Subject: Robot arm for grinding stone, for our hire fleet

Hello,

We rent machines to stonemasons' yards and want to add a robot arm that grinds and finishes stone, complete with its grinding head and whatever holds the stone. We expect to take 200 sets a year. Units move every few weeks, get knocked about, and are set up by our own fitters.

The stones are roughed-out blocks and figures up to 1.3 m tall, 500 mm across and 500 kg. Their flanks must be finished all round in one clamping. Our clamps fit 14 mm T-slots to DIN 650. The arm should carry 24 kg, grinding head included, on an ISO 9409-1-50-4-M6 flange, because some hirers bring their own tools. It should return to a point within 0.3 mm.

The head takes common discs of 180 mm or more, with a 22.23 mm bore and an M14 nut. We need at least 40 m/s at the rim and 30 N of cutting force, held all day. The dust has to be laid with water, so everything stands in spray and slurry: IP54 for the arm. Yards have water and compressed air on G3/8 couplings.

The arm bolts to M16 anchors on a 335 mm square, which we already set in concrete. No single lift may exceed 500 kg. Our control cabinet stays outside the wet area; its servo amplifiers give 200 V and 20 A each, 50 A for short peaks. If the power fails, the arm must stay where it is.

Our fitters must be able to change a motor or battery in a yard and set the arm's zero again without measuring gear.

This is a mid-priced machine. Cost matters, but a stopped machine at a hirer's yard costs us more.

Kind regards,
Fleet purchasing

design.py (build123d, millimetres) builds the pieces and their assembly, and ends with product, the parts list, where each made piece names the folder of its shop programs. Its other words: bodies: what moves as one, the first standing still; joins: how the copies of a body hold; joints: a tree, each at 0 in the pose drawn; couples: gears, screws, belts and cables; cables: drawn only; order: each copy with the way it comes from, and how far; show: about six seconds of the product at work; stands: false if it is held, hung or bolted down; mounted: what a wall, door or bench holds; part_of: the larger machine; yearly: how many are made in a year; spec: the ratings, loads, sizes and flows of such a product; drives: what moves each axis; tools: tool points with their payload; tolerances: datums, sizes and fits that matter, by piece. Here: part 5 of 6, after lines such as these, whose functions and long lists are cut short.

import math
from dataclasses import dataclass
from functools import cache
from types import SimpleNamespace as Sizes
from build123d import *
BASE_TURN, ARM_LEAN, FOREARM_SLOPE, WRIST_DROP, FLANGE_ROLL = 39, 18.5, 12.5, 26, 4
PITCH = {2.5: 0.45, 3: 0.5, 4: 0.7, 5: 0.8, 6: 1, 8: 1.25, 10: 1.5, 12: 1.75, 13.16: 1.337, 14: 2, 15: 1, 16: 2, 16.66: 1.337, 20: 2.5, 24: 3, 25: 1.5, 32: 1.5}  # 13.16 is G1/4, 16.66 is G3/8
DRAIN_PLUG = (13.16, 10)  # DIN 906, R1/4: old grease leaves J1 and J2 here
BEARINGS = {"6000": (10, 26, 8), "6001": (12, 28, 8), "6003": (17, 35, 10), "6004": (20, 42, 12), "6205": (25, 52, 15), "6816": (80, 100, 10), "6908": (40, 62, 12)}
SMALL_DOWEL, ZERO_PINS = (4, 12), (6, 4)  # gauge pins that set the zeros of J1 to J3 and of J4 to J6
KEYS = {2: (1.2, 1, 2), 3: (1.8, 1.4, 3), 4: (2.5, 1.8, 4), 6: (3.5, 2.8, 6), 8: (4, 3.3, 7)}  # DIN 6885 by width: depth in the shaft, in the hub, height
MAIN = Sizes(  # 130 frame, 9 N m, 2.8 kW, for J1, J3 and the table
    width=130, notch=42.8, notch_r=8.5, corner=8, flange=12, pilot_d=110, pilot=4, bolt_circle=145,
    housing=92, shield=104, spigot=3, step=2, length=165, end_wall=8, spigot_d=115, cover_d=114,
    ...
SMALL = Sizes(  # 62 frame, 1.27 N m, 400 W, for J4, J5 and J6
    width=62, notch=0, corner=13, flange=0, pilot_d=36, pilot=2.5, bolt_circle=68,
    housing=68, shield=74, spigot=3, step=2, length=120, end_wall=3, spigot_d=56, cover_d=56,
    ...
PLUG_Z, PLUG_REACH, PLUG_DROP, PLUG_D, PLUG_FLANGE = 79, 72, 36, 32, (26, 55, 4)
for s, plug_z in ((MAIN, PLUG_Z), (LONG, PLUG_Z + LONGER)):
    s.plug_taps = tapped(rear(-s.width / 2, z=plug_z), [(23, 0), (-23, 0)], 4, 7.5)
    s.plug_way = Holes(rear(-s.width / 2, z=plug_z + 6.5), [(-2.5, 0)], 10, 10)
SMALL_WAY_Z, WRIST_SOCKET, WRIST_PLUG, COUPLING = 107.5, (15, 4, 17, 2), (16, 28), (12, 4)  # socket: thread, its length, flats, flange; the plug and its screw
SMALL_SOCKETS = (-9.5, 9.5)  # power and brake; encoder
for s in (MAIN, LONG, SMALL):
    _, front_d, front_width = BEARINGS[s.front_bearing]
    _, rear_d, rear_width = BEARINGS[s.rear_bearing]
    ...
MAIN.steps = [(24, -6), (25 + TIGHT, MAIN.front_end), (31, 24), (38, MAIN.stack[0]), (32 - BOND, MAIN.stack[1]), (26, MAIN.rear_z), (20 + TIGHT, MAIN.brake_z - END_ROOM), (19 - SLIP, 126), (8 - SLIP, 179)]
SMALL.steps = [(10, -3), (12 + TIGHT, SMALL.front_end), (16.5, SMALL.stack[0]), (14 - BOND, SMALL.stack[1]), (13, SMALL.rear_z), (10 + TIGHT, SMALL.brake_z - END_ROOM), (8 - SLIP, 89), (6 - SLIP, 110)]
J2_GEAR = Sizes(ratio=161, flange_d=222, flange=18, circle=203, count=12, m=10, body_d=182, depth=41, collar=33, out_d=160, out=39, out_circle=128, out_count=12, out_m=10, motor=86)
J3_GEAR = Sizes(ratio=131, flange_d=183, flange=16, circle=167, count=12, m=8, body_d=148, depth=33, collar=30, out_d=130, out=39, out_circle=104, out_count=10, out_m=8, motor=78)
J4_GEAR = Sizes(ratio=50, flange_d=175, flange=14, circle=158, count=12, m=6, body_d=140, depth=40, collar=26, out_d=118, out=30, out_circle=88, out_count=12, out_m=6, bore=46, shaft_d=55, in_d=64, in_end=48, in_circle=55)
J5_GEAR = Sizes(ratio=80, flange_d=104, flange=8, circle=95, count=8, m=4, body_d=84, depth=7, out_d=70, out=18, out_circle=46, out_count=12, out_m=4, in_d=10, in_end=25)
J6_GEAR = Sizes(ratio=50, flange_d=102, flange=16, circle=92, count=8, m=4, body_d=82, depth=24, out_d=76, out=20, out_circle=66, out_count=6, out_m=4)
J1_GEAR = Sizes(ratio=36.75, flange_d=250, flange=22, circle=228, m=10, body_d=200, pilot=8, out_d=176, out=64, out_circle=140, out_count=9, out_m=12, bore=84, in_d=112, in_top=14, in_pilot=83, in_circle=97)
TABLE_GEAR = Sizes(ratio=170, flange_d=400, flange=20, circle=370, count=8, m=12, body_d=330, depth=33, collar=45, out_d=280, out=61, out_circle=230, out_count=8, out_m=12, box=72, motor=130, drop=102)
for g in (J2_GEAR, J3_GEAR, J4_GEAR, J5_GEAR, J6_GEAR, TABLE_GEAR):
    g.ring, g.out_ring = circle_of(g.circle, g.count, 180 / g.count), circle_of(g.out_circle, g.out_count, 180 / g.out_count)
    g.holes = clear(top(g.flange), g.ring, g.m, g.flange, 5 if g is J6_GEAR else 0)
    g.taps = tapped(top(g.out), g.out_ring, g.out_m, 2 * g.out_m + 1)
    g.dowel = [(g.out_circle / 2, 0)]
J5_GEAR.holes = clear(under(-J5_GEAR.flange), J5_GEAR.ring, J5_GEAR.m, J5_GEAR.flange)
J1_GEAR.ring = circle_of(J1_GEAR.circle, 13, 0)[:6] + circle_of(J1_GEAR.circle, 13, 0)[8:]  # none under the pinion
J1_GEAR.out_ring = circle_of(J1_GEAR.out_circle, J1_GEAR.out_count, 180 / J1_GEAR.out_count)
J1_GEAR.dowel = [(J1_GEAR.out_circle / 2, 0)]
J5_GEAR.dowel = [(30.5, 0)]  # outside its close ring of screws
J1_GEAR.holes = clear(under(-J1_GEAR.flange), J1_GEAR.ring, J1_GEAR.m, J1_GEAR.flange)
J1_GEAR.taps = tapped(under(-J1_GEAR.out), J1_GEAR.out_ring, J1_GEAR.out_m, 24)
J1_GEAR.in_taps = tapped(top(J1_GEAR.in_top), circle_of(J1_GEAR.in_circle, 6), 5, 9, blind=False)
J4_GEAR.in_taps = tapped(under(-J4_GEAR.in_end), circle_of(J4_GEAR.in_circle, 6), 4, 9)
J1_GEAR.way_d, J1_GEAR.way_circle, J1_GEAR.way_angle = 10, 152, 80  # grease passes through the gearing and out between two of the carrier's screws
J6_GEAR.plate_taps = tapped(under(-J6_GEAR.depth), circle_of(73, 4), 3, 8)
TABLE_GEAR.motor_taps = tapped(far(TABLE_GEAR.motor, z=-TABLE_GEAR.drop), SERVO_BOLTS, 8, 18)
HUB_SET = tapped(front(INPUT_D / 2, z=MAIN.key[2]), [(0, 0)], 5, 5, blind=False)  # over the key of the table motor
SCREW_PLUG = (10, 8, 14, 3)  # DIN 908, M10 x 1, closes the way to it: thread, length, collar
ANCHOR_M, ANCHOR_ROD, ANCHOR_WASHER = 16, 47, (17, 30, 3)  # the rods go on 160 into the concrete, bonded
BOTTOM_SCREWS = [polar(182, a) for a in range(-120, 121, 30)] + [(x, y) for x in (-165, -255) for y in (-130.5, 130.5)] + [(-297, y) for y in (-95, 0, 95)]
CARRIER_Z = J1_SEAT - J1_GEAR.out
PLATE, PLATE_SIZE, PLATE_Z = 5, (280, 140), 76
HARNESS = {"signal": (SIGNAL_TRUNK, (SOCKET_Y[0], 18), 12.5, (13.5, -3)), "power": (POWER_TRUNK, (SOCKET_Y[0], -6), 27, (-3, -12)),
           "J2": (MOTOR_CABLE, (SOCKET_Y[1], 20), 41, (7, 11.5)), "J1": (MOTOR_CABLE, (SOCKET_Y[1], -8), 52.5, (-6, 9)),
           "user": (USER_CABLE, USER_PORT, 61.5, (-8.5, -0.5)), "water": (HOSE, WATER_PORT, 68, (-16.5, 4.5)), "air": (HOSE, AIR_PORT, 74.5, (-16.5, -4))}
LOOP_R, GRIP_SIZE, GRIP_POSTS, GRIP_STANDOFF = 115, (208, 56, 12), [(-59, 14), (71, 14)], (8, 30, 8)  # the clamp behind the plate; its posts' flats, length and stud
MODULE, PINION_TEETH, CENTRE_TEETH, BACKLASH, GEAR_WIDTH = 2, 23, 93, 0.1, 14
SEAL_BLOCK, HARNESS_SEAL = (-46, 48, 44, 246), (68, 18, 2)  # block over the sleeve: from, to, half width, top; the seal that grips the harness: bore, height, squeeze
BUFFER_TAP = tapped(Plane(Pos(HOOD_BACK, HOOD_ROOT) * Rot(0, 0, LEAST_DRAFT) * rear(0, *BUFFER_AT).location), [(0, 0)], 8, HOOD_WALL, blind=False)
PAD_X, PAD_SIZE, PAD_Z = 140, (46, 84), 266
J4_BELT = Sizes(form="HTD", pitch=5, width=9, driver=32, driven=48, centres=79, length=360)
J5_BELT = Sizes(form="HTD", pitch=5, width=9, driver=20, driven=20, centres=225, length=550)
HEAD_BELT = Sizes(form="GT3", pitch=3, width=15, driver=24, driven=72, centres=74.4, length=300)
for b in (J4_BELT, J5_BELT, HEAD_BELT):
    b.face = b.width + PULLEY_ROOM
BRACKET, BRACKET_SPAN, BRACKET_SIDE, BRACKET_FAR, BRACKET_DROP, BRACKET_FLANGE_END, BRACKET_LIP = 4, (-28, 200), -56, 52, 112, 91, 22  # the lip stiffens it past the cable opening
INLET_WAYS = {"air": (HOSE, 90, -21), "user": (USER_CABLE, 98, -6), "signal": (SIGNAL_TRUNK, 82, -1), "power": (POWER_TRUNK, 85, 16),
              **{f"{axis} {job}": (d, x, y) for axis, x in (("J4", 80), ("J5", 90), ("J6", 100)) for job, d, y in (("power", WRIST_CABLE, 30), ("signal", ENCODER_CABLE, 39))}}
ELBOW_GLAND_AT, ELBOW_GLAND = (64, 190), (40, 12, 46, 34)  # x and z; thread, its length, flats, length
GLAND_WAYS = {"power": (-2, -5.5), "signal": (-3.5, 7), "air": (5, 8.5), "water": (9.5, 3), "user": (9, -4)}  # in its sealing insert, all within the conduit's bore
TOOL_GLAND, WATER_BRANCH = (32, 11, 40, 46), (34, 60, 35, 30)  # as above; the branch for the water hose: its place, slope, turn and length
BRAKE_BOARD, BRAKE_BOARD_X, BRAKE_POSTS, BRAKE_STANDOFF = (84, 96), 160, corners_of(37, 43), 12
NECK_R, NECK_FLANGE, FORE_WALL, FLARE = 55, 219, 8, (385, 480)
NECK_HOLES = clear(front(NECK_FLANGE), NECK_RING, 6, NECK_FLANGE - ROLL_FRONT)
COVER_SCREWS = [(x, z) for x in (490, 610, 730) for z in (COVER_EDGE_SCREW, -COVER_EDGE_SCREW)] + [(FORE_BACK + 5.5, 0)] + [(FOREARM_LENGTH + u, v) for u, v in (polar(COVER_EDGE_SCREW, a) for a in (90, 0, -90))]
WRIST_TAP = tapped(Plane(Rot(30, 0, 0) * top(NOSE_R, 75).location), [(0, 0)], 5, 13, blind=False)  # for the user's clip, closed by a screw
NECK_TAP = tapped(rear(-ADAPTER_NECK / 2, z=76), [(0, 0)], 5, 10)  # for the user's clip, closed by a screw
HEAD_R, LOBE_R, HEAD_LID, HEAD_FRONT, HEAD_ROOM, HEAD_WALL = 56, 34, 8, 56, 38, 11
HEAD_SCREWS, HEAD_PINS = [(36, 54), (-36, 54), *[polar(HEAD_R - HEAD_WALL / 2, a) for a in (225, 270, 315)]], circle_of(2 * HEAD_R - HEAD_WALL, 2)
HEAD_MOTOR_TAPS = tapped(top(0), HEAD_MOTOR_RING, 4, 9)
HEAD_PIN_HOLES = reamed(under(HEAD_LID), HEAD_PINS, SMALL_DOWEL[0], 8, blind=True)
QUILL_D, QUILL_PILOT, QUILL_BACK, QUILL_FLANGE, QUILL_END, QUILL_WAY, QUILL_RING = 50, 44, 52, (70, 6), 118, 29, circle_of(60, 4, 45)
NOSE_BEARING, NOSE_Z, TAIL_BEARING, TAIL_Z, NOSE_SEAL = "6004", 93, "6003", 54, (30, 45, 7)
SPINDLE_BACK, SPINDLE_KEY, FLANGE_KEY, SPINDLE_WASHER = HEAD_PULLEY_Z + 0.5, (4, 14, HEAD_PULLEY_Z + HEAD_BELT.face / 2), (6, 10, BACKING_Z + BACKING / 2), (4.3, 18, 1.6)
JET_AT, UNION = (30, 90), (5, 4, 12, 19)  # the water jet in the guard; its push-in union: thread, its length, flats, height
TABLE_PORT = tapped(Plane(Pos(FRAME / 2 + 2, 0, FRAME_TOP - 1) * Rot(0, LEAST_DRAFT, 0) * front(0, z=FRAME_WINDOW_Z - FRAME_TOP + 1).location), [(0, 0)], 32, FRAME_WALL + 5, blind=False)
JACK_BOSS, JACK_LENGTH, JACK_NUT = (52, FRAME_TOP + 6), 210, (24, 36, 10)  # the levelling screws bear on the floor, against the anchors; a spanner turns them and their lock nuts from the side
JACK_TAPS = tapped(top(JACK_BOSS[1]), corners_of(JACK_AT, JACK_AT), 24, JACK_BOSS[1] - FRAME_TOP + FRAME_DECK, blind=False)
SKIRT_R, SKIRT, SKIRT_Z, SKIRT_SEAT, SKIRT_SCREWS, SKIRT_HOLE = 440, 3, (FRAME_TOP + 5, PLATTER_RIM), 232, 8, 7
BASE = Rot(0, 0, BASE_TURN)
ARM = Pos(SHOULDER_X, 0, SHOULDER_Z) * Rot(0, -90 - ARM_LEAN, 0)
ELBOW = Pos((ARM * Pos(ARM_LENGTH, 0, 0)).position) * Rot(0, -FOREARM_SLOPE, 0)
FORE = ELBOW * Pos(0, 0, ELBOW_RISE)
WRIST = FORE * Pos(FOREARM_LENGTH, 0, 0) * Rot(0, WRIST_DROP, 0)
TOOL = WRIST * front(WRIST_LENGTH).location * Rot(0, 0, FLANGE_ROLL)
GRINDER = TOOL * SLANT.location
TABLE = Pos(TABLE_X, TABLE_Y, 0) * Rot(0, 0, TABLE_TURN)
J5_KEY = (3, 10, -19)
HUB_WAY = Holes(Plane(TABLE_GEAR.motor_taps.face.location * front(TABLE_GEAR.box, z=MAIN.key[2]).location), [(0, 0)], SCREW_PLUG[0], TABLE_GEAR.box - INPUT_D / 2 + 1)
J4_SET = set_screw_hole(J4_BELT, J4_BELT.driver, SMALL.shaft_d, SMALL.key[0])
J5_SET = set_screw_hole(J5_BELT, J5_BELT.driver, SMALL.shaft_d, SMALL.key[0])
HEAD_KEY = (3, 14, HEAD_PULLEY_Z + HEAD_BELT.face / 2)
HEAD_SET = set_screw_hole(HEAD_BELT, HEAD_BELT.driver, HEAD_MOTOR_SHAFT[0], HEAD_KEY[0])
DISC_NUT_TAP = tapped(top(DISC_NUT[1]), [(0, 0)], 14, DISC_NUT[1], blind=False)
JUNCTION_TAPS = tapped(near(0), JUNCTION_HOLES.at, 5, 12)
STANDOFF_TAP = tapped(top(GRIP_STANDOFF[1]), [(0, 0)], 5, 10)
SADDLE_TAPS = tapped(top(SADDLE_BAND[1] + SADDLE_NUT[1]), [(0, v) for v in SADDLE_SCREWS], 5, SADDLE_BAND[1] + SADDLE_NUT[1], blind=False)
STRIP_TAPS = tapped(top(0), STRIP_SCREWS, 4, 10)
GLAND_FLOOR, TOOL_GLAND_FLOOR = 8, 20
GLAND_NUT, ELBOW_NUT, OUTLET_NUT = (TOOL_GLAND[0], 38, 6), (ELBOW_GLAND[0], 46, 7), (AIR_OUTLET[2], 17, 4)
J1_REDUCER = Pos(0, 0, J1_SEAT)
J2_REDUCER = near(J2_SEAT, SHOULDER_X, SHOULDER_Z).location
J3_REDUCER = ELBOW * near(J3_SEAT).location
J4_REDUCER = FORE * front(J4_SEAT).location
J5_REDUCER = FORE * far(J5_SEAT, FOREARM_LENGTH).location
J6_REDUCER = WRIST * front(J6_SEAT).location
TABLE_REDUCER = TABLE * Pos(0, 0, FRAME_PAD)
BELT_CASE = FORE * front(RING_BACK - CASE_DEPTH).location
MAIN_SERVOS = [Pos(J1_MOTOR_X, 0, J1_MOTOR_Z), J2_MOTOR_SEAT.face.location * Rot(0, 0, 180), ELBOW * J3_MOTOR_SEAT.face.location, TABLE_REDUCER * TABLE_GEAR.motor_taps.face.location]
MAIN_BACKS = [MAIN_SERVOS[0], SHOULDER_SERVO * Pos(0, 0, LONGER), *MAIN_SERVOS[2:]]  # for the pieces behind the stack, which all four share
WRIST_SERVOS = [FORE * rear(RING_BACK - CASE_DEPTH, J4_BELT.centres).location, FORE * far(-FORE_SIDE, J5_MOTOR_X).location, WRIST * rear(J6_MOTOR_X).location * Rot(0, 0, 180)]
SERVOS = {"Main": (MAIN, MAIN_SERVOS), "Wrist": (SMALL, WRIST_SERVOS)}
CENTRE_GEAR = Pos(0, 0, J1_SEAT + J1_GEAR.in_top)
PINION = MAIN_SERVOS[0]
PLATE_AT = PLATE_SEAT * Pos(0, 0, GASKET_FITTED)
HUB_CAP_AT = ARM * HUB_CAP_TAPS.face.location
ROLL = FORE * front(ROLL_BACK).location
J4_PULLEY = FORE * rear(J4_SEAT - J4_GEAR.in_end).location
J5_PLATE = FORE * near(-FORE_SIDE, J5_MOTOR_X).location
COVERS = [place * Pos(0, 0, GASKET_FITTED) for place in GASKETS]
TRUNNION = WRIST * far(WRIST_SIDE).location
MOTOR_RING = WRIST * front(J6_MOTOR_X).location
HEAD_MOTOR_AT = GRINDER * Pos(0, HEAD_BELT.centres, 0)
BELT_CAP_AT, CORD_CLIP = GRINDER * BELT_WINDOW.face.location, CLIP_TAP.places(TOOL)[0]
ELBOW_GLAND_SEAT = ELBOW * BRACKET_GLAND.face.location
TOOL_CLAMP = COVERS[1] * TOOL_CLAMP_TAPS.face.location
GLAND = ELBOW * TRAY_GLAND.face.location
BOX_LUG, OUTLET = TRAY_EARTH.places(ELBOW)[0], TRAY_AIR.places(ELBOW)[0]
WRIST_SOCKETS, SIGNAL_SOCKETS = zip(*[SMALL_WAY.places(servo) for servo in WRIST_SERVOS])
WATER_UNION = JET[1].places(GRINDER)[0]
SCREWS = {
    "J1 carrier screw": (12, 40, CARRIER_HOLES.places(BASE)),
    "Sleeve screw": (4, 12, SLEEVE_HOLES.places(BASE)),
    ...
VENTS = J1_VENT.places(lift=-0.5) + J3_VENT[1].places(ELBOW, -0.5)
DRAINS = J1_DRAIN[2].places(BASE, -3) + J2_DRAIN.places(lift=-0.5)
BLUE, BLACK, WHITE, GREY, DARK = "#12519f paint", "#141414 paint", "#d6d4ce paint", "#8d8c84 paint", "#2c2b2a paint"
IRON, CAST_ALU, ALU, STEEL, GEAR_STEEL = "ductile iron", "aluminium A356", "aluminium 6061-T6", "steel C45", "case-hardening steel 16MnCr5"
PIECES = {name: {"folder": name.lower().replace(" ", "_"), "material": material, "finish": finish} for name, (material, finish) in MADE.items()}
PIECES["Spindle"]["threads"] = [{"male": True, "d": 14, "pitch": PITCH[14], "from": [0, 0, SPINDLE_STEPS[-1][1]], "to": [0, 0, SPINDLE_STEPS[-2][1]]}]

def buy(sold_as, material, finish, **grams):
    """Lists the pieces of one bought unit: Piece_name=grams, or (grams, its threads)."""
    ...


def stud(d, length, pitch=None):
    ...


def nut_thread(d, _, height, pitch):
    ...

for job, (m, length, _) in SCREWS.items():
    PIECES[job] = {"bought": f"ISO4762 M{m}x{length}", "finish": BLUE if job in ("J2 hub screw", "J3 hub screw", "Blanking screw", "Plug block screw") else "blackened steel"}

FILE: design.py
PIECES |= {"Anchor rod": {"bought": f"ROD M{ANCHOR_M}x{ANCHOR_ROD}", "hosted": True}, "Anchor washer": {"bought": f"ISO7089 M{ANCHOR_M}"}, "Anchor nut": {"bought": f"ISO4032 M{ANCHOR_M}", "finish": "blackened steel"}}
PIECES["Levelling screw"] = {"bought": f"ISO4017 M{JACK_TAPS.d}x{JACK_LENGTH}", "finish": "zinc steel"}
buy("thin hexagon lock nut DIN 936 M24, 10 high", "steel", "zinc steel", Levelling_nut=(55, nut_thread(*JACK_NUT, PITCH[24])))
buy("taper screw plug DIN 906 R1/4", "steel", "zinc steel", Drain_plug=(8, stud(*DRAIN_PLUG)))
buy("spacer sleeve 4.3 x 8 x 2", ALU, "aluminium", Lid_spacer=0.2)
buy("wedge-locking washer pair for M8, 8.7 x 13.5 x 2.5", "hardened steel", "zinc steel", Gear_lock_washer=1.5)
buy("wedge-locking washer pair for M4, 4.4 x 7.6 x 1.8", "hardened steel", "zinc steel", Spindle_lock_washer=0.4, J6_lock_washer=0.4)
buy("washer 4.3 x 18 x 1.6", "stainless steel 304", "stainless steel", Spindle_washer=3)
buy("serrated lock washer DIN 6798 A 5.3", "spring steel", "zinc steel", Plate_washer=0.3)
buy("serrated lock washer DIN 6798 A 6.4", "spring steel", "zinc steel", Earth_washer=0.4)
buy("bore circlip DIN 472 42 x 1.75, groove 44.5 x 1.85", "spring steel", "blackened spring steel", Quill_circlip=5.4)
buy("shaft circlip DIN 471 17 x 1, groove 16.2 x 1.1", "spring steel", "blackened spring steel", Spindle_circlip=0.8)
PIECES["Quill circlip"]["flexible"] = PIECES["Spindle circlip"]["flexible"] = True  # pliers spring them into their grooves
for name, sold_as, grams in (("Main wave spring", "6205, 51.6 x 43.5 x 0.6, 100 N", 2.9), ("Wrist wave spring", "6001, 27.6 x 23 x 0.3, 40 N", 0.4), ("Spindle wave spring", "6202, 34.6 x 29 x 0.4, 60 N", 0.9)):  # a 6202 is as large outside as the 6003
    PIECES[name] = {"bought": f"wave spring washer for bearing {sold_as}", "material": "spring steel", "finish": "blackened spring steel", "grams": grams, "flexible": True}
PIECES |= {"J4 motor screw": {"bought": "ISO7380 M4x10"}, "Set screw": {"bought": "ISO4026 M3x3"}, "Hub screw": {"bought": "ISO4026 M5x5"}, "Standoff": {"bought": f"STANDOFF M3x{BRAKE_STANDOFF}"},
           "Vent plug": {"bought": "ISO4026 M6x8"}, "Belt case washer": {"bought": "ISO7089 M6"}, "Bottom screw": {"bought": "ISO7380 M4x12"}, "Hub cap screw": {"bought": "ISO7380 M4x20", "finish": BLUE},
           "Lid nut": {"bought": "CLINCH M4"}, "Earth stud": {"bought": "STUD M4x8"}, "Earth nut": {"bought": "ISO4032 M4"},
           "Carrier dowel": {"bought": "ISO2338 10x30"}, "Hub dowel": {"bought": "ISO2338 8x24"}, "Neck dowel": {"bought": "ISO2338 6x20"}, "Tool dowel": {"bought": "ISO2338 6x16"},
           "Output dowel": {"bought": "ISO2338 4x12"}, "Case dowel": {"bought": "ISO2338 4x12"}, "Case cover screw": {"bought": "ISO7380 M4x10"},
           "Saddle screw": {"bought": "ISO7380 M5x16", "finish": BLUE}, "Button screw": {"bought": "ISO7380 M5x6", "finish": "blackened steel"}}
for name, (width, length, _) in {"Main shaft key": MAIN.key, "Main brake key": MAIN.brake_key, "Wrist shaft key": SMALL.key, "Wrist brake key": SMALL.brake_key, "J5 key": J5_KEY, "Spindle key": SPINDLE_KEY, "Flange key": FLANGE_KEY, "Spindle motor key": HEAD_KEY}.items():
    PIECES[name] = {"bought": f"parallel key DIN6885 A {width} x {KEYS[width][2]} x {length}, steel C45", "material": STEEL, "finish": "steel"}
for name, size, outer, inner in (("Main_front", MAIN.front_bearing, 85, 45), ("Main_rear", MAIN.rear_bearing, 44, 25), ("Wrist_front", SMALL.front_bearing, 14, 8), ("Wrist_rear", SMALL.rear_bearing, 12, 7), ("Spindle", TAIL_BEARING, 25, 14), ("Nose", NOSE_BEARING, 44, 25)):
    buy(f"deep groove ball bearing {size} 2RS C3, {' x '.join(map(str, BEARINGS[size]))}, sealed both sides", "bearing steel", "bright steel", **{f"{name}_bearing_outer": outer, f"{name}_bearing_inner": inner})
buy("deep groove ball bearing 61908 C3, 40 x 62 x 12, open", "bearing steel", "bright steel", Pinion_bearing_outer=72, Pinion_bearing_inner=40)
buy("thin section bearing 80 x 100 x 10, radial, C3, sealed, 15 kN", "bearing steel", "bright steel", Trunnion_bearing_outer=95, Trunnion_bearing_inner=55)
buy("cycloidal reducer, hollow, size 100, 36.75 to 1, 980 N m, with angular contact bearings, lip seal and a grease way through the carrier", "alloy steel", "grey steel",
    J1_reducer_case=7600, J1_reducer_carrier=(9900, J1_GEAR.taps), J1_reducer_input=(1300, J1_GEAR.in_taps))
buy("cycloidal reducer, size 125, 161 to 1, 1225 N m, with angular contact bearings and lip seal", "alloy steel", "grey steel", J2_reducer_case=4700, J2_reducer_output=(9200, J2_GEAR.taps), J2_reducer_input=450)
buy("cycloidal reducer, size 60, 131 to 1, 600 N m, with angular contact bearings and lip seal", "alloy steel", "grey steel", J3_reducer_case=2900, J3_reducer_output=(6000, J3_GEAR.taps), J3_reducer_input=450)
# Forearm, wrist and 24 kg, 90 in front of the flange, tilt the J4 bearing with 320 N m at rest, and with 815 N m while J3 and J2 accelerate together at their limits of 10 and 3 rad/s2
buy("strain wave reducer, hollow unit 40, 50 to 1, 137 N m, bore 46, with crossed roller bearing for a tilting moment of 849 N m", "alloy steel", "grey steel", J4_reducer_case=5236, J4_reducer_output=(1540, J4_GEAR.taps), J4_reducer_input=(660, J4_GEAR.in_taps))
buy("strain wave reducer, flat unit 25, 80 to 1, 63 N m, with crossed roller bearing and input shaft", "alloy steel", "grey steel", J5_reducer_case=600, J5_reducer_output=(480, J5_GEAR.taps), J5_reducer_input=60)
buy("strain wave reducer, high-torque unit 20, 50 to 1, 33 N m, with crossed roller bearing", "alloy steel", "blackened steel", J6_reducer_case=(750, J6_GEAR.plate_taps), J6_reducer_output=(480, J6_GEAR.taps), J6_reducer_input=80)
buy("cycloidal turntable reducer, right-angle input, 170 to 1, 1200 N m, thrust 25 kN, with main bearing and lip seal", "alloy steel", "grey steel",
    Table_reducer_case=(46000, TABLE_GEAR.motor_taps, {"male": False, "d": HUB_WAY.d, "pitch": 1, "from": tuple(HUB_WAY.face.origin), "to": tuple(HUB_WAY.face.offset(-12).origin)}), Table_reducer_output=(30000, TABLE_GEAR.taps), Table_reducer_input=(700, HUB_SET))
for size, motor, (stack, copper, rotor) in (("Main", "frameless servo motor 115 x 55, bore 32, 9 N m, 25 N m peak, 200 V 15 A, 5500 rpm", (1810, 990, 1210)),
                                            ("Shoulder", "frameless servo motor 115 x 80, bore 32, 10 N m, 25 N m peak, 200 V 17 A, 5500 rpm", (2630, 1250, 1760)),
                                            ("Wrist", "frameless servo motor 56 x 40, bore 14, 1.27 N m, 3.8 N m peak, 200 V 2.6 A, 6000 rpm", (320, 140, 220))):
    buy(motor, "laminated silicon steel", "steel", **{f"{size}_stator": stack})
    buy(motor, "copper, potted", "copper", **{f"{size}_windings": copper})
    buy(motor, "steel with neodymium magnets", "nickel", **{f"{size}_rotor": rotor})
buy("spring-applied holding brake 20 N m, 24 V 0.8 A, bore 19, 100 x 35, with counter plate and hexagon hub", "mild steel S235", "zinc steel", Main_brake=1350, Main_brake_disc=110, Main_brake_hub=60)
buy("spring-applied holding brake 1.6 N m, 24 V 0.3 A, bore 8, 48 x 26, with counter plate and hexagon hub", "mild steel S235", "zinc steel", Wrist_brake=(230, SMALL.encoder_taps), Wrist_brake_disc=12, Wrist_brake_hub=8)
buy("multi-turn absolute encoder kit 56, 20 bit, 5 V 0.1 A, battery backed", "PBT-GF30", "#1f6b3a plastic", Main_encoder=55, Main_encoder_wheel=15)
buy("multi-turn absolute encoder kit 34, 20 bit, 5 V 0.1 A, battery backed", "PBT-GF30", "#1f6b3a plastic", Wrist_encoder=14, Wrist_encoder_wheel=4)
buy("rotary shaft seal 25 x 40 x 7, type A, fkm", "rubber FKM", "brown rubber", Main_shaft_seal=8)
buy("rotary shaft seal 12 x 22 x 5, type A, fkm", "rubber FKM", "brown rubber", Wrist_shaft_seal=2)
buy("rotary shaft seal 30 x 45 x 7, type A, fkm", "rubber FKM", "brown rubber", Nose_seal=10)
buy("rotary shaft seal 60 x 80 x 8, type A, nbr", "rubber NBR", "black rubber", Sleeve_seal=28)
buy("rotary shaft seal 80 x 95 x 5, type A, nbr", "rubber NBR", "black rubber", Trunnion_seal=18)
buy("keyed hybrid motor connector, shell 22, socket with angled plug, earth bonded to the shell, 500 V 46 A, IP67", "zinc", BLACK, Motor_plug=260)
for name, rating in (("Wrist", "M-coded, 5 poles and earth, 630 V 8 A"), ("Signal", "A-coded, 8 poles, 30 V 2 A")):
    buy(f"panel socket M12, {rating}, thread M15 x 1, bonded to the shell, IP67", "brass C360", "nickel",
        **{f"{name}_socket": (9, stud(*WRIST_SOCKET[:2]), {"male": False, "d": COUPLING[0], "pitch": 1, "from": [0, 0, WRIST_SOCKET[3]], "to": [0, 0, WRIST_SOCKET[3] - COUPLING[1]]})})
    buy(f"moulded cable plug M12 x 1, {rating}, screened, IP67", "brass C360", "nickel", **{f"{name}_plug": (18, stud(*COUPLING, 1))})
buy("heavy-duty connector size 16B, bulkhead socket with gasket, latched hood and gland, 500 V 70 A, IP65", "aluminium A380", "#8f918c paint", Main_socket=240, Main_plug=310)
buy("round user socket M25, 17 poles, with cap", "zinc", "nickel", User_socket=(70, stud(25, 12)))
buy("round hybrid motor socket M32, 500 V 46 A, keyed, IP67", "zinc", "nickel", Table_socket=(130, stud(32, 12)))
buy("air bulkhead coupling G3/8, with plug", "brass C360", "nickel", Air_port=(45, stud(16.66, 12)))
buy("water bulkhead coupling G3/8, self-closing, with plug", "brass C360", "nickel", Water_port=(45, stud(16.66, 12)))
buy("straight push-in union M5 for 6 mm hose", "brass C360", "nickel", Water_union=(11, stud(*UNION[:2])))
buy("push-in bulkhead union for 6 mm hose, M14 x 1, with plug", "brass C360", "nickel", Air_outlet=(24, stud(14, 12, 1)))
buy("panel nut M14 x 1", "brass C360", "nickel", Outlet_nut=(3, nut_thread(*OUTLET_NUT, 1)))
buy("bare ring terminal 6 mm2, M6", "copper, tinned", "tin", Base_earth_lug=2.1)
buy("bare ring terminal 2.5 mm2, M4", "copper, tinned", "tin", Box_earth_lug=1.2)
buy("keyed harness plug block, 72 poles, 250 V 46 A, IP67, with sealed cable entries, separate ways for air and water, and conduit fitting 32", "PA6-GF30 V0", "black plastic", Plug_block=(380, JUNCTION_TAPS))
buy("keyed harness plug strip, thirteen plugs, 250 V 46 A", "PA6-GF30 V0", "black plastic", Plug_strip=(110, STRIP_TAPS))
buy("spacer sleeve 3.2 x 6 x 4", "aluminium 6061-T6", "aluminium", Board_spacer=0.3)
buy("rubber buffer 40 x 16, stud M8", "rubber NR", "black rubber", Buffer=(35, stud(8, 10)))
buy("cone-head lubricator M6", "steel", "zinc steel", Grease_nipple=(3, stud(6, 5.5)))
buy("conduit gland 32, M40 x 1.5, with sealing insert of five ways, IP67", "PA6", "black plastic", Elbow_gland=(44, stud(*ELBOW_GLAND[:2], 1.5)))
buy("lock nut M40 x 1.5", "PA6", "black plastic", Elbow_gland_nut=(5, nut_thread(*ELBOW_NUT, 1.5)))
buy("conduit retractor 26, stroke 210: slide guide, return spring and end fitting with keyed plug and hose coupling, IP67", "PA6", "black plastic", Forearm_guide=290)
buy("conduit saddle 32, band 20 x 1.5, with two weld nuts M5", "steel", "zinc steel", Saddle=(40, SADDLE_TAPS))
buy("plastic-coated steel twin clip for 8 and 6, 12 wide, screw M5", "steel", "zinc steel", Cord_clip=9)
buy("split compression seal for a bore of 68, seven ways, IP67", "rubber EPDM", "black rubber", Harness_seal=120)
buy("split strain relief clamp, seven ways, 208 x 56 x 12", "PA6", "black plastic", Harness_clamp=150)
buy("hexagon spacer 8 x 30, tapped M5, with stud M5 x 8", "brass C360", "nickel", Clamp_standoff=(13, stud(5, GRIP_STANDOFF[2]), STANDOFF_TAP))
buy("edge bush 48 for a hole of 54", "PA6", "black plastic", Edge_bush=13)
buy("screw plug DIN908 M10x1, steel, hexagon socket 5", "steel", "zinc steel", Screw_plug=(7.3, stud(*SCREW_PLUG[:2], 1)))
buy("conduit gland 26, M32 x 1.5, with sealing insert and a branch for a hose, IP67", "PA6", "black plastic", Conduit_gland=(50, stud(*TOOL_GLAND[:2], 1.5)))
buy("lock nut M32 x 1.5", "PA6", "black plastic", Gland_nut=(4, nut_thread(*GLAND_NUT, 1.5)))
buy("slit rubber grommet 11 for a hole of 16", "rubber EPDM", "black rubber", Grommet=1)
buy("slit rubber grommet, four ways, for a hole of 25", "rubber EPDM", "black rubber", Case_grommet=5)
buy("split rubber sealing grommet, ten ways, for an opening of 36 x 76, IP65", "rubber EPDM", "black rubber", Inlet_grommet=26)
buy("slit rubber cable bush 4 for a hole of 9", "rubber EPDM", "black rubber", Battery_bush=1)
buy("timing pulley HTD 5M, 48 teeth, 9 mm belt, one flange, bore 38, centring collar 64 H7, six holes", ALU, "aluminium", J4_reducer_pulley=100)
buy("timing pulley HTD 5M, 32 teeth, 9 mm belt, one flange, bore 10, keyway", ALU, "aluminium", J4_motor_pulley=(56, J4_SET))
buy("timing pulley HTD 5M, 20 teeth, 9 mm belt, one flange, bore 10, keyway", ALU, "aluminium", J5_pulley=(19, J5_SET))
buy("timing pulley GT3 3M, 24 teeth, 15 mm belt, one flange, bore 10, keyway", ALU, "aluminium", Spindle_motor_pulley=(14, HEAD_SET))
buy("timing pulley GT3 3M, 72 teeth, 15 mm belt, one flange, bore 12, keyway", ALU, "aluminium", Spindle_pulley=165)
for name, belt in (("J4_belt", J4_BELT), ("J5_belt", J5_BELT), ("Spindle_belt", HEAD_BELT)):
    buy(f"timing belt {belt.form} {belt.pitch}M, {belt.width} wide, endless, {belt.length} long", "rubber CR", "black rubber", **{name: round(belt.length * belt.pitch * belt.width / 1260)})
# At 2 kW it loses 220 W, which warm its 1 l/min of water by 3 K; belted 3 to 1, the disc has 4 N m, or 38 N at its rim, at 49 m/s
buy("water-cooled brushless spindle motor 65 x 72, 1.4 N m, 13500 rpm, 2 kW, 200 V 7.5 A, with thermistor and push-in ports for 6 mm hose, IP67", "aluminium", "#4d5a66 paint", Spindle_motor=(900, HEAD_MOTOR_TAPS), Spindle_motor_rotor=290)
buy("diamond grinding disc 210 x 8, bore 22.23", "diamond on steel", "#75685c paint", Disc=1500)
buy("flange nut M14 for grinding discs", "steel", "zinc steel", Disc_nut=(65, DISC_NUT_TAP))
buy("sandstone block, part-worked", "sandstone", "#a39880 paint", Stone=470000)
PIECES["Stone"]["prop"] = True


def one(*names):
    return [f"{name}-1" for name in names]


def many(name, count=None, batch=0):
    """The copies of a piece, or its batch-th lot of so many."""
    count = count or len(SCREWS[name][2])
    return [f"{name}-{batch * count + k + 1}" for k in range(count)]


def point(frame, *xyz):
    return [round(v, 3) for v in (frame * Pos(*(xyz or (0, 0, 0)))).position]


def way(frame, *xyz):
    return [round(v, 6) for v in ((frame * Pos(*(xyz or (0, 0, 1)))).position - frame.position).normalized()]


# The servo of each axis: its size and number
MOTORS = {"J1": ("Main", 0), "J2": ("Main", 1), "J3": ("Main", 2), "table": ("Main", 3), "J4": ("Wrist", 0), "J5": ("Wrist", 1), "J6": ("Wrist", 2)}
# The pieces whose length follows the stack; J2 has its own
STACK_PIECES, STACKS = ("servo housing", "servo shaft", "stator", "windings", "rotor"), MOTORS | {"J2": ("Shoulder", 0), "J3": ("Main", 1), "table": ("Main", 2)}
CARRIERS = {"J1": "turret", "J2": "turret", "J3": "elbow", "table": "floor", "J4": "elbow", "J5": "forearm", "J6": "wrist"}


def of(axis, *names):
    owners = [(STACKS if name in STACK_PIECES else MOTORS)[axis] for name in names]
    return [f"{name if name in PIECES else f'{size} {name}'}-{k + 1}" for name, (size, k) in zip(names, owners)]


def screws_of(axis, job):
    size, k = MOTORS[axis]
    return many(f"{size} {job}", len(SCREWS[f"{size} {job}"][2]) // len(SERVOS[size][1]), k)


def servo_at(axis):
    size, k = MOTORS[axis]
    return SERVOS[size][1][k]


def back_at(axis):
    size, k = MOTORS[axis]
    return (MAIN_BACKS if size == "Main" else WRIST_SERVOS)[k]


def stator_side(axis):
    main = MOTORS[axis][0] == "Main"
    return (of(axis, "servo housing", "servo shield", "servo cover", "stator", "windings", "wave spring", "front bearing outer", "rear bearing outer", "brake", "encoder", "shaft seal",
               *(("Encoder cap", "Motor plug") if main else ("socket", "plug", "Signal socket", "Signal plug")))
            + [screw for job in ("tie", "brake", "encoder", *(("cap", "plug", "mounting") if main else ())) for screw in screws_of(axis, f"{job} screw")])


def rotor_side(axis):
    return of(axis, "servo shaft", "rotor", "front bearing inner", "rear bearing inner", "brake disc", "brake hub", "encoder wheel", "shaft key", "brake key")


def jobs(*names):
    return [screw for name in names for screw in many(name)]


HUB_NIPPLES = many("Grease nipple", 3)[1:]
BODIES = {
    "floor": one("Base", "Table frame"),
    "turret": one("Turret", "J1 reducer case", "Sleeve seal", "Harness seal", "Plug block", "Buffer", "J2 reducer case", "Blanking screw", "Vent plug", "Grease nipple", "Pinion bearing outer") + ["Drain plug-2"] + stator_side("J1") + stator_side("J2")
    + jobs("J1 flange screw", "Plug block screw", "J2 flange screw"),
    "centre gear": one("Centre gear", "J1 reducer input") + jobs("Centre gear screw"),

    "J1 rotor": rotor_side("J1") + one("Pinion", "Pinion bearing inner", "Pinion screw", "Gear lock washer"),
    "J2 rotor": rotor_side("J2") + one("J2 reducer input", "Input gear screw") + ["Gear lock washer-2"],
    "lower arm": one("Lower arm", "J2 reducer output", "J3 reducer output", "Hub cap") + many("Hub dowel", 2) + HUB_NIPPLES + many("Saddle", 3) + many("Saddle screw", 6) + many("Hub cap screw", 2)
    + jobs("J2 hub screw", "J3 hub screw"),
    "elbow": one("Elbow housing", "J3 reducer case", "J4 reducer case", "Belt case", "J4 belt", "Box bracket", "Junction box", "Junction lid", "Brake board", "Plug strip", "Conduit gland", "Gland nut", "Grommet", "Elbow gland", "Elbow gland nut")
    + one("Case cover", "Case grommet", "Inlet grommet", "Air outlet", "Outlet nut", "Earth stud", "Box earth lug", "Earth nut", "Roof pad") + ["Blanking screw-2", "Vent plug-2"] + many("Lid pad", 2) + many("Lid spacer", 4)
    + many("Standoff", 4) + many("Lid nut", 4) + many("J4 motor screw", 4) + many("Case cover screw", 2) + many("Belt case washer", 4) + stator_side("J3") + stator_side("J4")
    + jobs("J3 flange screw", "J4 flange screw", "Belt case screw", "Access screw", "Bracket screw", "Plug strip screw", "Brake board screw", "Junction lid screw"),
    "J3 rotor": rotor_side("J3") + ["J3 reducer input-1", "Input gear screw-2", "Gear lock washer-3"],
    "J4 input": one("J4 reducer input", "J4 reducer pulley") + jobs("J4 pulley screw"),
    "J4 rotor": rotor_side("J4") + one("J4 motor pulley", "Set screw"),
    "forearm": one("Forearm", "J4 reducer output", "Roll flange", "Roll tube", "Neck dowel", "Output dowel", "Belt cover", "Lead cover", "Forearm guide", "Motor plate", "J5 belt", "J5 reducer case", "Trunnion bearing outer", "Trunnion seal")
    + many("Cover gasket", 2) + stator_side("J5") + jobs("Roll flange screw", "Neck screw", "J5 motor screw", "Motor plate screw", "J5 flange screw", "Cover screw", "Guide screw"),
    "J5 input": one("J5 reducer input", "J5 key") + ["J5 pulley-2", "Set screw-3"],
    "J5 rotor": rotor_side("J5") + ["J5 pulley-1", "Set screw-2"],
    "wrist": one("Wrist body", "J5 reducer output", "Trunnion", "Trunnion bearing inner", "Motor ring", "J6 reducer case", "Button screw") + ["Output dowel-2"] + stator_side("J6")
    + jobs("J5 output screw", "Trunnion screw", "Nose screw", "J6 motor screw", "Motor ring screw", "J6 flange screw"),
    "J6 rotor": rotor_side("J6") + one("J6 reducer input", "J6 lock washer", "J6 input screw"),
    "head": one("Tool flange", "J6 reducer output", "Tool dowel", "Tool plate", "Tool neck", "Head lid", "Head case", "Spindle motor", "Spindle belt", "Quill", "Disc guard", "Belt cap", "Cord clip", "Water union")
    + one("Spindle bearing outer", "Spindle wave spring", "Nose bearing outer", "Quill circlip", "Nose seal") + many("Case dowel", 2) + ["Output dowel-3", "Button screw-2"]
    + jobs("Tool flange screw", "Tool plate screw", "Tool neck screw", "Head lid screw", "Spindle motor screw", "Head case screw", "Belt cap screw", "Cord clip screw", "Quill screw", "Guard screw"),
    "spindle": one("Spindle", "Spindle key", "Spindle pulley", "Spindle washer", "Spindle lock washer", "Spindle screw", "Spindle bearing inner", "Spindle circlip", "Nose bearing inner", "Flange key", "Backing flange", "Disc", "Disc nut"),
    "spindle rotor": one("Spindle motor rotor", "Spindle motor key", "Spindle motor pulley") + ["Set screw-4"],
    "platter": one("Platter", "Table reducer output", "Table skirt", "Stone") + jobs("Platter screw", "Skirt screw"),
    "table rotor": rotor_side("table") + one("Table reducer input", "Hub screw"),
}

JOINS = [[f"{a}-1", f"{b}-1", how] for a, b, how in (
    ("Carrier dowel", "Base", "press"), ("Sleeve seal", "Turret", "press"), ("Roll tube", "Roll flange", "glue"), ("Neck dowel", "Roll flange", "press"), ("Tool dowel", "Tool flange", "press"),
    ("Harness seal", "Turret", "press"), ("Edge bush", "Base", "press"), ("Nose seal", "Quill", "press"), ("Spindle bearing inner", "Spindle", "press"), ("Nose bearing inner", "Spindle", "press"),
    ("Trunnion bearing inner", "Trunnion", "press"), ("Trunnion seal", "Forearm", "press"), ("Pinion bearing inner", "Pinion", "press"), ("Earth stud", "Junction box", "press"), ("Battery bush", "Base", "press"),
    ("Grommet", "Junction box", "snap"), ("Inlet grommet", "Box bracket", "snap"), ("Case grommet", "Case cover", "snap"),
    ("Quill circlip", "Quill", "snap"), ("Spindle circlip", "Spindle", "snap"), ("Stone", "Platter", "rests"))]
JOINS += [[pin, "Lower arm-1", "press"] for pin in many("Hub dowel", 2)] + [[insert, "Junction box-1", "press"] for insert in many("Standoff", 4) + many("Lid nut", 4)]
JOINS += [[foam, "Junction lid-1", "glue"] for foam in many("Lid pad", 2) + one("Roof pad")]
JOINS += [[pin, seat, "press"] for pin, seat in zip(many("Output dowel", 3) + many("Case dowel", 2), one("Roll flange", "Wrist body", "Tool flange", "Head lid", "Head lid"))]
for axis in MOTORS:
    JOINS += [[*of(axis, a, b), how] for a, b, how in (
        ("stator", "servo housing", "glue"), ("rotor", "servo shaft", "glue"), ("front bearing inner", "servo shaft", "press"), ("rear bearing inner", "servo shaft", "press"),
        ("brake hub", "servo shaft", "glue"), ("encoder wheel", "servo shaft", "glue"), ("shaft seal", "servo housing", "press"))]


def hinge(name, on, moves, frame, axis=(0, 0, 1), limits=None, drawn=0):
    """Limits are the controller's, from the arm's home pose; drawn is where the axis stands."""
    return {"name": name, "type": "hinge", "on": on, "moves": moves, "at": point(frame), "axis": way(frame, *axis), **({"range": [v - drawn for v in limits]} if limits else {})}


# The ranges are those of the bare arm; in this cell the controller's zones keep it off the floor, the table and the stone
JOINTS = [
    hinge("J1", "floor", "turret", J1_REDUCER, limits=(-180, 180), drawn=-BASE_TURN),
    hinge("J2", "turret", "lower arm", ARM, (0, 1, 0), (-105, 155), -ARM_LEAN),
    hinge("J3", "lower arm", "elbow", ELBOW, (0, -1, 0), (-86, 160), FOREARM_SLOPE - ARM_LEAN),  # against the lower arm; counted from level, with J2, the forearm goes from -170 to 240
    hinge("J4", "elbow", "forearm", J4_REDUCER, limits=(-200, 200)),
    hinge("J5", "forearm", "wrist", WRIST, (0, 1, 0), (-150, 150), WRIST_DROP),
    hinge("J6", "wrist", "head", TOOL, limits=(-455, 455), drawn=FLANGE_ROLL),
    hinge("spindle", "head", "spindle", GRINDER * Pos(0, 0, QUILL_END)),
    hinge("table", "floor", "platter", TABLE_REDUCER),
    hinge("centre gear", "turret", "centre gear", CENTRE_GEAR),
    hinge("J4 input", "elbow", "J4 input", J4_PULLEY),
    hinge("J5 input", "forearm", "J5 input", J5_REDUCER),
    hinge("spindle rotor", "head", "spindle rotor", HEAD_MOTOR_AT),
    *[hinge(f"{axis} rotor", on, f"{axis} rotor", servo_at(axis)) for axis, on in CARRIERS.items()],
]


def unit(follows, drive, ratio, *pair):
    return {"follows": follows, "drive": drive, "ratio": ratio, "between": one(*pair), "unit": True}


# "unit": the teeth inside the bought reducers are not drawn
COUPLES = [
    unit("centre gear", "J1", -J1_GEAR.ratio, "J1 reducer input", "J1 reducer case"),
    {"follows": "J1 rotor", "drive": "centre gear", "ratio": -CENTRE_TEETH / PINION_TEETH, "between": one("Pinion", "Centre gear")},
    unit("J2 rotor", "J2", J2_GEAR.ratio, "J2 reducer input", "J2 reducer output"),
    unit("J3 rotor", "J3", J3_GEAR.ratio, "J3 reducer input", "J3 reducer output"),
    unit("J4 input", "J4", J4_GEAR.ratio, "J4 reducer input", "J4 reducer output"),
    {"follows": "J4 rotor", "drive": "J4 input", "between": one("J4 motor pulley", "J4 reducer pulley"), "belt": "J4 belt-1"},
    unit("J5 input", "J5", -J5_GEAR.ratio, "J5 reducer input", "J5 reducer output"),
    {"follows": "J5 rotor", "drive": "J5 input", "between": many("J5 pulley", 2), "belt": "J5 belt-1"},
    unit("J6 rotor", "J6", J6_GEAR.ratio, "J6 reducer input", "J6 reducer output"),
    {"follows": "spindle rotor", "drive": "spindle", "between": one("Spindle motor pulley", "Spindle pulley"), "belt": "Spindle belt-1"},
    unit("table rotor", "table", TABLE_GEAR.ratio, "Table reducer input", "Table reducer output"),
]

DRIVES = [{"joint": axis, "by": of(axis, "stator", "rotor"), "rated": rated, "peak": peak, "speed": speed, "brake": True} for axis, rated, peak, speed in (
    ("J1", 980, 2450, 197), ("J2", 1225, 3060, 190), ("J3", 600, 1500, 210), ("J4", 63, 190, 410), ("J5", 63, 137, 410), ("J6", 33, 73, 620), ("table", 1200, 3000, 84))]
DRIVES.append({"joint": "spindle", "by": one("Spindle motor", "Spindle motor rotor"), "rated": 4, "peak": 8, "speed": 27000})


# The two dowels between head lid and head case go in together: each piece has both holes reamed in one set-up, to a close position
PIN_POSITION, LID_JOINT = 0.02, [HEAD_WALL, HEAD_WALL / 2 - HEAD_R, HEAD_LID]
TOLERANCES = {name: {"datums": [LID_JOINT, [HEAD_PINS[0][0] + SMALL_DOWEL[0] / 2, 0, z]], "features": [{"at": [u, 0, z], "size": "H7", "position": PIN_POSITION} for u, _ in HEAD_PINS]}
              for name, z in (("Head lid", HEAD_LID / 2), ("Head case", HEAD_LID + HEAD_PIN_HOLES.depth / 2))}


# ---------------------------------------------------------------- order of assembly
def put(copies, frame=Location(), axis=(0, 0, 1), travel=150):
    return {"put": [copies] if isinstance(copies, str) else copies, "from": way(frame, *axis), "travel": travel}


def drive_in(job, count=None, batch=0):
    names = many(job, count, batch)
    _, length, places = SCREWS[job]
    return put(names, places[batch * len(names)], travel=length + 15)


def one_by_one(names, places, travel, then):
    """Screws that come in from the side, the way that then gives for each place, before they are driven."""
    return [{"put": [name], "path": [[round(travel * v, 4) for v in way(place)], [round(v, 4) for v in then(place)]]} for name, place in zip(names, places)]


def first(*copies):
    return {"put": list(copies)}


def group(name, *steps):
    return {"group": name, "steps": list(steps)}


UP, DOWN, SIDE = (0, 0, 1), (0, 0, -1), (1, 0, 0)


def servo_steps(axis):
    at, main = servo_at(axis), MOTORS[axis][0] == "Main"
    fit = lambda names, direction=UP, travel=240: put(of(axis, *names.split(", ")), at, direction, travel)
    tighten = lambda job, direction=UP: put(screws_of(axis, job), at, direction, 100)
    steps = [group(f"{axis} shaft", first(*of(axis, "servo shaft")), fit("rotor"), fit("front bearing inner, front bearing outer", DOWN)),
             first(*of(axis, "servo housing")), fit("stator, windings"), fit("wave spring"), put(f"@{axis} shaft", at, UP, 240), fit("servo shield"), fit("rear bearing inner, rear bearing outer"),
             fit("brake key", SIDE, 80), fit("brake, brake disc, brake hub"), tighten("brake screw")]
    if main:
        steps += [fit("servo cover"), tighten("tie screw"), fit("encoder, encoder wheel"), tighten("encoder screw"), fit("Encoder cap"), tighten("cap screw"),
                  fit("Motor plug", (-1, 0, 0), 40), tighten("plug screw", (-1, 0, 0))]
    else:
        steps += [fit("encoder, encoder wheel"), tighten("encoder screw"), fit("servo cover"), tighten("tie screw"), fit("socket", (-1, 0, 0), 40), fit("Signal socket", (-1, 0, 0), 40)]
    return [*steps, fit("shaft seal", DOWN, 80), fit("shaft key", SIDE, 80)]


def mount_servo(axis, travel):
    return [put(f"@{axis} servo", servo_at(axis), UP, travel), put(screws_of(axis, "mounting screw"), servo_at(axis), UP, 200)]


ORDER = [
    group("pinion", first("Pinion-1"), put(one("Pinion bearing inner", "Pinion bearing outer"))),
    group("J1 servo", *servo_steps("J1"), put("@pinion", PINION, DOWN), put("Gear lock washer-1", PINION, DOWN), drive_in("Pinion screw")),
    *[group(f"{axis} servo", *servo_steps(axis)) for axis in ("J2", "J3", "table")],
    group("J4 drive", *servo_steps("J4"), put("Belt case-1", BELT_CASE), put(many("J4 motor screw", 4), BELT_CASE, UP, 40), put("J4 motor pulley-1", BELT_CASE, UP, 40), put("Set screw-1", BELT_CASE, SIDE, 60),
          drive_in("Access screw"), put("J4 belt-1", BELT_CASE, UP, 40)),
    group("J5 drive", *servo_steps("J5"), put("Motor plate-1", J5_PLATE), drive_in("J5 motor screw")),
    group("J6 drive", *servo_steps("J6"), put("Motor ring-1", MOTOR_RING), drive_in("J6 motor screw"), put(one("J6 reducer case", "J6 reducer output", "J6 reducer input"), MOTOR_RING), drive_in("Motor ring screw"),
          put("J6 lock washer-1", MOTOR_RING, UP, 50), put("J6 input screw-1", MOTOR_RING, UP, 60)),
    group("J1 gearing", first(*one("J1 reducer case", "J1 reducer carrier", "J1 reducer input")), put("Centre gear-1"), drive_in("Centre gear screw")),
    group("turret", first("Turret-1"), put("Sleeve seal-1", axis=DOWN), put("@J1 gearing", axis=DOWN), drive_in("J1 flange screw"),
          put("Plug block-1", axis=SIDE, travel=400), drive_in("Plug block screw"), put("Buffer-1", BUFFER_TAP.places()[0], travel=40), drive_in("Blanking screw", 1), put("Vent plug-1", VENTS[0], travel=20),
          put("Grease nipple-1", travel=20), put("Drain plug-2", DRAINS[1], travel=20)),
    group("connector plate", first("Connector plate-1"), *[put([f"Main socket-{k}", f"Main plug-{k}"], PLATE_AT) for k in (1, 2)], drive_in("Socket screw"), put(one("User socket", "Air port", "Water port"), PLATE_AT),
          put(many("Clamp standoff", 2), PLATE_AT, DOWN, 40), put("Harness clamp-1", PLATE_AT, DOWN, 40), drive_in("Harness clamp screw")),
    group("foot", first("Base-1"), put("Carrier dowel-1"), put("Cable sleeve-1"), drive_in("Sleeve screw"), put("Edge bush-1", axis=DOWN),
          put("Battery bush-1", travel=30), put(many("Board spacer", 4), travel=30), put("Battery board-1", travel=30), drive_in("Battery board screw"), put("Battery gasket-1", travel=30), put("Battery cover-1", travel=60), drive_in("Battery cover screw"),
          put("@turret", travel=200), drive_in("J1 carrier screw"), put("Plate gasket-1", PLATE_AT), put("@connector plate", PLATE_AT), put(many("Plate washer", 6), PLATE_AT), drive_in("Connector plate screw"),
          put("Harness seal-1", travel=120), put("Base earth lug-1", travel=30), put("Earth washer-1", travel=30), drive_in("Earth screw"), put("Drain plug-1", DRAINS[0], travel=30),
          put("Bottom gasket-1", axis=DOWN, travel=30), put("Bottom cover-1", axis=DOWN, travel=30), put(many("Bottom screw", len(BOTTOM_SCREWS)), axis=DOWN, travel=30)),
    group("junction box", first("Junction box-1"), put([*many("Standoff", 4), "Earth stud-1"], ELBOW, DOWN, 30), put(many("Lid nut", 4), ELBOW, DOWN, 20),
          put("Box earth lug-1", ELBOW, UP, 20), put("Earth nut-1", ELBOW, UP, 20), put("Air outlet-1", OUTLET, UP, 30), put("Outlet nut-1", OUTLET, DOWN, 30),
          put("Conduit gland-1", GLAND, UP, 40), put("Gland nut-1", GLAND, DOWN, 30), put("Grommet-1", ELBOW, (-1, 0, 0), 30),
          put("Plug strip-1", ELBOW, (0, 1, 0)), drive_in("Plug strip screw")),
    group("junction lid", first("Junction lid-1"), put("Roof pad-1", ELBOW, DOWN, 90), put(many("Lid spacer", 4), ELBOW, DOWN, 90), *[put(f"Lid pad-{k + 1}", ELBOW, (0, side, 0), 30) for k, side in enumerate((1, -1))]),
    group("lower arm", first("Lower arm-1"), *[step for k, side in ((1, -1), (0, -1), (2, 1)) for step in (put(f"Saddle-{k + 1}", ARM, (side, 0, 0), 600), put(many("Saddle screw", 2, k), ARM, (0, -1, 0), 30))]),
    # The screws of the input gears of J2 and J3 are driven through the hollow outputs
    group("elbow", first("Elbow housing-1"), put(one("J3 reducer case", "J3 reducer output", "J3 reducer input"), J3_REDUCER), drive_in("J3 flange screw"), *mount_servo("J3", 100),
          put("Gear lock washer-3", MAIN_SERVOS[2], DOWN), drive_in("Input gear screw", 1, 1), put("Vent plug-2", VENTS[1], travel=20),
          put(one("J4 reducer case", "J4 reducer output", "J4 reducer input"), J4_REDUCER), drive_in("J4 flange screw"), put("J4 reducer pulley-1", J4_PULLEY, travel=300), drive_in("J4 pulley screw"),
          put("@J4 drive", J4_PULLEY, travel=300), put(many("Belt case washer", 4), J4_PULLEY, travel=20), drive_in("Belt case screw"),
          put("Case cover-1", J4_PULLEY, travel=30), put(many("Case cover screw", 2), J4_PULLEY, travel=20), put("Case grommet-1", J4_PULLEY, travel=30), put(one("Wrist plug", "Signal plug"), WRIST_SOCKETS[0], travel=30),
          drive_in("Blanking screw", 1, 1),
          put("Box bracket-1", ELBOW), put("@junction box", ELBOW), drive_in("Bracket screw"), put("Inlet grommet-1", ELBOW, UP, 20), put("Brake board-1", ELBOW), drive_in("Brake board screw"),
          put("@junction lid", ELBOW), drive_in("Junction lid screw"), put("Elbow gland-1", ELBOW_GLAND_SEAT, travel=40), put("Elbow gland nut-1", ELBOW_GLAND_SEAT, DOWN, 20)),
    group("roll flange", first("Roll flange-1"), put("Output dowel-1", ROLL, DOWN, 20), put("Roll tube-1", ROLL, DOWN), put("Neck dowel-1", ROLL)),
    group("trunnion", first("Trunnion-1"), put(one("Trunnion bearing inner", "Trunnion bearing outer"), TRUNNION, DOWN)),
    group("wrist body", first("Wrist body-1"), put("Output dowel-2", J5_REDUCER, DOWN, 20)),
    group("tool flange", first("Tool flange-1"), put("Tool dowel-1", TOOL, UP, 20), put("Output dowel-3", TOOL, DOWN, 20)),
    group("forearm", first("Forearm-1"), put("Trunnion seal-1", TRUNNION, travel=30), put("@wrist body", WRIST, SIDE),
          put(one("J5 reducer case", "J5 reducer output", "J5 reducer input"), J5_REDUCER, DOWN), drive_in("J5 flange screw"),
          put(many("J5 output screw"), TRUNNION), put("@trunnion", TRUNNION), drive_in("Trunnion screw"), put("@J6 drive", J6_REDUCER, travel=240), drive_in("J6 flange screw"),
          put(["Wrist plug-3", "Signal plug-3"], WRIST_SOCKETS[2], travel=80), put("Button screw-1", WRIST_TAP.places(WRIST)[0], travel=20), drive_in("Nose screw"),
          put("@tool flange", TOOL), drive_in("Tool flange screw"),
          put("J5 key-1", J5_REDUCER, SIDE), put("J5 pulley-2", J5_REDUCER, DOWN), put("Set screw-3", J5_REDUCER, SIDE), put("@J5 drive", J5_PLATE), drive_in("Motor plate screw"),
          put("J5 belt-1", J5_PLATE, UP, 40), put("J5 pulley-1", J5_PLATE, UP, 40), put("Set screw-2", J5_PLATE, SIDE, 60),  # with the motor slid in; then it is drawn tight
          {"put": ["Wrist plug-2", "Signal plug-2"], "path": [[round(8 * v, 4) for v in way(WRIST_SOCKETS[1])], [0, 100, 0]]},
          *[step for k, cover in enumerate(("Belt cover-1", "Lead cover-1")) for step in (put(f"Cover gasket-{k + 1}", COVERS[k]), put(cover, COVERS[k]), drive_in("Cover screw", len(COVER_SCREWS), k))],
          put("Forearm guide-1", TOOL_CLAMP), drive_in("Guide screw")),
    group("spindle shaft", first("Spindle-1"), put(one("Nose bearing inner", "Nose bearing outer"), GRINDER, DOWN)),
    group("spindle", first("Quill-1"), put("@spindle shaft", GRINDER), put("Quill circlip-1", GRINDER, travel=60), put("Nose seal-1", GRINDER, travel=60), put("Spindle wave spring-1", GRINDER, DOWN, 60),
          put(one("Spindle bearing inner", "Spindle bearing outer"), GRINDER, DOWN, 60), put("Spindle circlip-1", GRINDER, DOWN, 60)),
    group("head case", first("Head case-1"), put("@spindle", GRINDER), drive_in("Quill screw"),
          {"put": ["Spindle key-1"], "path": [[round(8 * v, 4) for v in way(GRINDER, *SIDE)], [round(40 * v, 4) for v in way(GRINDER, *DOWN)]]},
          put("Spindle pulley-1", GRINDER, DOWN), put("Spindle washer-1", GRINDER, DOWN), put("Spindle lock washer-1", GRINDER, DOWN), drive_in("Spindle screw"), put("Spindle belt-1", GRINDER, DOWN)),
    group("head lid", first("Head lid-1"), put(one("Spindle motor", "Spindle motor rotor"), GRINDER, DOWN), drive_in("Spindle motor screw"),
          put("Spindle motor key-1", GRINDER, SIDE), put("Spindle motor pulley-1", GRINDER), put("Set screw-4", GRINDER, SIDE), put(many("Case dowel", 2), GRINDER, travel=20)),

    group("table", first("Table frame-1"), put(one("Table reducer case", "Table reducer output", "Table reducer input"), travel=250), drive_in("Table flange screw"),
          *mount_servo("table", 400), put("Hub screw-1", MAIN_SERVOS[3], SIDE, 80), put("Screw plug-1", MAIN_SERVOS[3], SIDE, 20), put("Table socket-1", TABLE_PORT.places(TABLE)[0], travel=40),
          put(many("Levelling nut", 4), travel=30), put(many("Levelling screw", 4), travel=JACK_LENGTH + 15)),
    group("platter", first("Platter-1"), put("Table skirt-1", axis=DOWN), *[drive_in("Skirt screw", 1, k) for k in range(SKIRT_SCREWS)]),

    first(*many("Anchor rod", 8)), put("@table", travel=80), put("@foot", travel=80),
    *[put(f"Anchor {part}-{k + 1}", travel=35) for k in range(8) for part in ("washer", "nut")], put("@platter"), drive_in("Platter screw"), *mount_servo("J1", 160),
    put(one("J2 reducer case", "J2 reducer output", "J2 reducer input"), J2_REDUCER, travel=300), drive_in("J2 flange screw"), *mount_servo("J2", 250),
    put("Gear lock washer-2", MAIN_SERVOS[1], DOWN), drive_in("Input gear screw", 1),
    put("@lower arm", J2_REDUCER, travel=300), put("Hub dowel-1", J2_REDUCER), drive_in("J2 hub screw"),
    put("@elbow", J3_REDUCER, DOWN, 300), put("Hub dowel-2", J3_REDUCER), drive_in("J3 hub screw"),
    put(HUB_NIPPLES, J2_REDUCER), put("Hub cap-1", HUB_CAP_AT), put(many("Hub cap screw", 2), HUB_CAP_AT, travel=35),
    put("@roll flange", ROLL), drive_in("Roll flange screw"), put("@forearm", ROLL),
    *one_by_one(many("Neck screw"), NECK_HOLES.places(FORE), 40, lambda place: place.position - (FORE * Pos(NECK_FLANGE, 0, 0)).position),
    put("Tool plate-1", TOOL), drive_in("Tool plate screw"), put("Tool neck-1", TOOL), drive_in("Tool neck screw"), put("Button screw-2", NECK_TAP.places(TOOL)[0], travel=20),
    put("Cord clip-1", CORD_CLIP, travel=30), drive_in("Cord clip screw"), put("@head lid", GRINDER), drive_in("Head lid screw"),
    put("@head case", GRINDER), drive_in("Head case screw"), put("Belt cap-1", GRINDER), drive_in("Belt cap screw"), put("Disc guard-1", GRINDER), drive_in("Guard screw"), put("Water union-1", WATER_UNION, travel=12),
    put("Flange key-1", GRINDER, SIDE, 40), put("Backing flange-1", GRINDER), put("Disc-1", GRINDER), put("Disc nut-1", GRINDER), put("Stone-1", axis=(1, 0, 0.02), travel=900),
]


# ---------------------------------------------------------------- cables
def lead(d, *runs, finish="black rubber"):
    """Each run is a body, the frame of its numbers, and (point, direction) pairs."""
    return {"d": d, "finish": finish, "through": [[body, point(frame, *p), way(frame, *to)] for body, frame, *stations in runs for p, to in stations]}


def floor_cable(d, y, start, sag):
    """From the connector plate towards the controller."""
    return lead(d, ("floor", BASE, ((start, y, PLATE_Z), BACK), ((start - 70, y + 8, PLATE_Z - sag), (-1, 0.25, -0.6)), ((start - 190, y + 50, d / 2), (-1, 0.5, 0))))


def base_riser(name, insert=16):
    """From a socket's insert through the clamp, three quarters round the bottom cover as slack for J1, and up the sleeve."""
    d, (y, drop), low, (u, v) = HARNESS[name]
    z, r, curl, bend = PLATE_Z - drop, LOOP_R, (LOOP_R - v) / 2, 3.5 * d
    entry = [((-150, (y - r) / 2, low + (z - low) / 5), (1, -(y + r) / 130, (low - z) / 130)), ((-40, -r, low), SIDE)]
    loop = [((0, -r, low), SIDE), ((r, 0, low), FAR), ((0, r, low), BACK), ((u - bend - 4, r, low), BACK), ((u - bend - 4 - curl, r - curl, low), NEAR)]
    return "floor", BASE, ((PLATE_FACE + insert, y, z), SIDE), ((GRIP_END + 2, y, z), SIDE), *entry, *loop, ((u - bend, v, low), SIDE), ((u, v, low + bend), UP), ((u, v, CARRIER_Z), UP)


def sealed(name):
    """Through the seal that grips it on the turret."""
    return [(point(BASE, *HARNESS[name][3], z), UP) for z in (SEAL_BLOCK[3] - HARNESS_SEAL[1], SEAL_BLOCK[3])]


def motor_end(axis):
    return CARRIERS[axis], back_at(axis), ((-MAIN.width / 2 - PLUG_REACH, 0, PLUG_Z - PLUG_DROP), UP)


def wrist_motor_end(name):
    axis, job = name.split()
    return CARRIERS[axis], servo_at(axis), ((-SMALL.width / 2 - WRIST_SOCKET[3] - WRIST_PLUG[1], SMALL_SOCKETS[job == "signal"], SMALL_WAY_Z), SIDE)


def block_end(y, z):
    return (BLOCK_FACE, y, z), BACK


def servo_leads(axis):
    """Power, brake and encoder cores inside a motor, from its socket; each lead is a bundle of cores in a glass-fibre sleeve"""
    if MOTORS[axis][0] == "Main":
        x, z, r = -MAIN.width / 2, MAIN.plug_way.face.origin.Z, MAIN.lead_r
        riser = lambda y: [((x, y, z), SIDE), ((-r - 5.5, y, z), SIDE), ((-r, y, z + 5.5), UP), ((-r, y, MAIN.brake_z + 8), UP)]
        runs = [(5.2, [((x, -4.6, z), SIDE), ((1 - MAIN.winding_d / 2, -4.6, z), SIDE)]), (1.6, [*riser(-0.9), ((-MAIN.brake_d / 2, -0.9, MAIN.brake_z + 22), (1, 0, 1))]),
                (1.6, [*riser(0.9), ((-r, 0.9, 138), UP), ((-45, 0, 148), (1, 0, 0.4)), ((-36, 0, 157), UP), ((-36, 0, 170), UP), ((-MAIN.encoder_d / 2, 0, 178), SIDE)])]
    else:
        x, z, r, (power, signal) = WRIST_SOCKET[1] + 3 - SMALL.width / 2, SMALL_WAY_Z, SMALL.lead_r, SMALL_SOCKETS
        runs = [(2.4, [((x - 0.3, power, z - 4), DOWN), ((-r, power / 2, z - 18), (0, 0.5, -1)), ((-r, 0, SMALL.brake_z + 3), DOWN), ((-r, 0, SMALL.spigot_z), DOWN), ((0.5 - SMALL.winding_d / 2, 0, SMALL.stack[1] + SMALL.winding - 1), DOWN)]),
                (1.6, [((x, power + 1, z + 2), (1, 0, -0.4)), ((x + 4, power + 1, SMALL.brake_z + SMALL.brake), DOWN)]), (1.6, [((x, signal, z), SIDE), ((-14, signal, z), SIDE)])]
    return [lead(d, (CARRIERS[axis], back_at(axis), *stations), finish=colour) for (d, stations), colour in zip(runs, ("red plastic", "yellow plastic", "green plastic"))]


def inlet_run(name):
    """From the plug strip down through the box's floor."""
    return [((*INLET_WAYS[name][1:], z), DOWN) for z in (STRIP_UNDER, PAD_Z - 2)]

def gland_run(name):
    """Out of the conduit, through the sealing insert of the elbow gland."""
    x, z = (a + b for a, b in zip(ELBOW_GLAND_AT, GLAND_WAYS[name]))
    return [((x, BRACKET_SIDE + y, z), FAR) for y in (-GLAND_FLOOR, ELBOW_GLAND[1])]


def trunk_end(name, *between):
    """From the elbow gland, in its own sheath, up into the junction box."""
    return lead(INLET_WAYS[name][0], ("elbow", ELBOW, *gland_run(name), *between, *[(at, UP) for at, _ in inlet_run(name)[::-1]]))
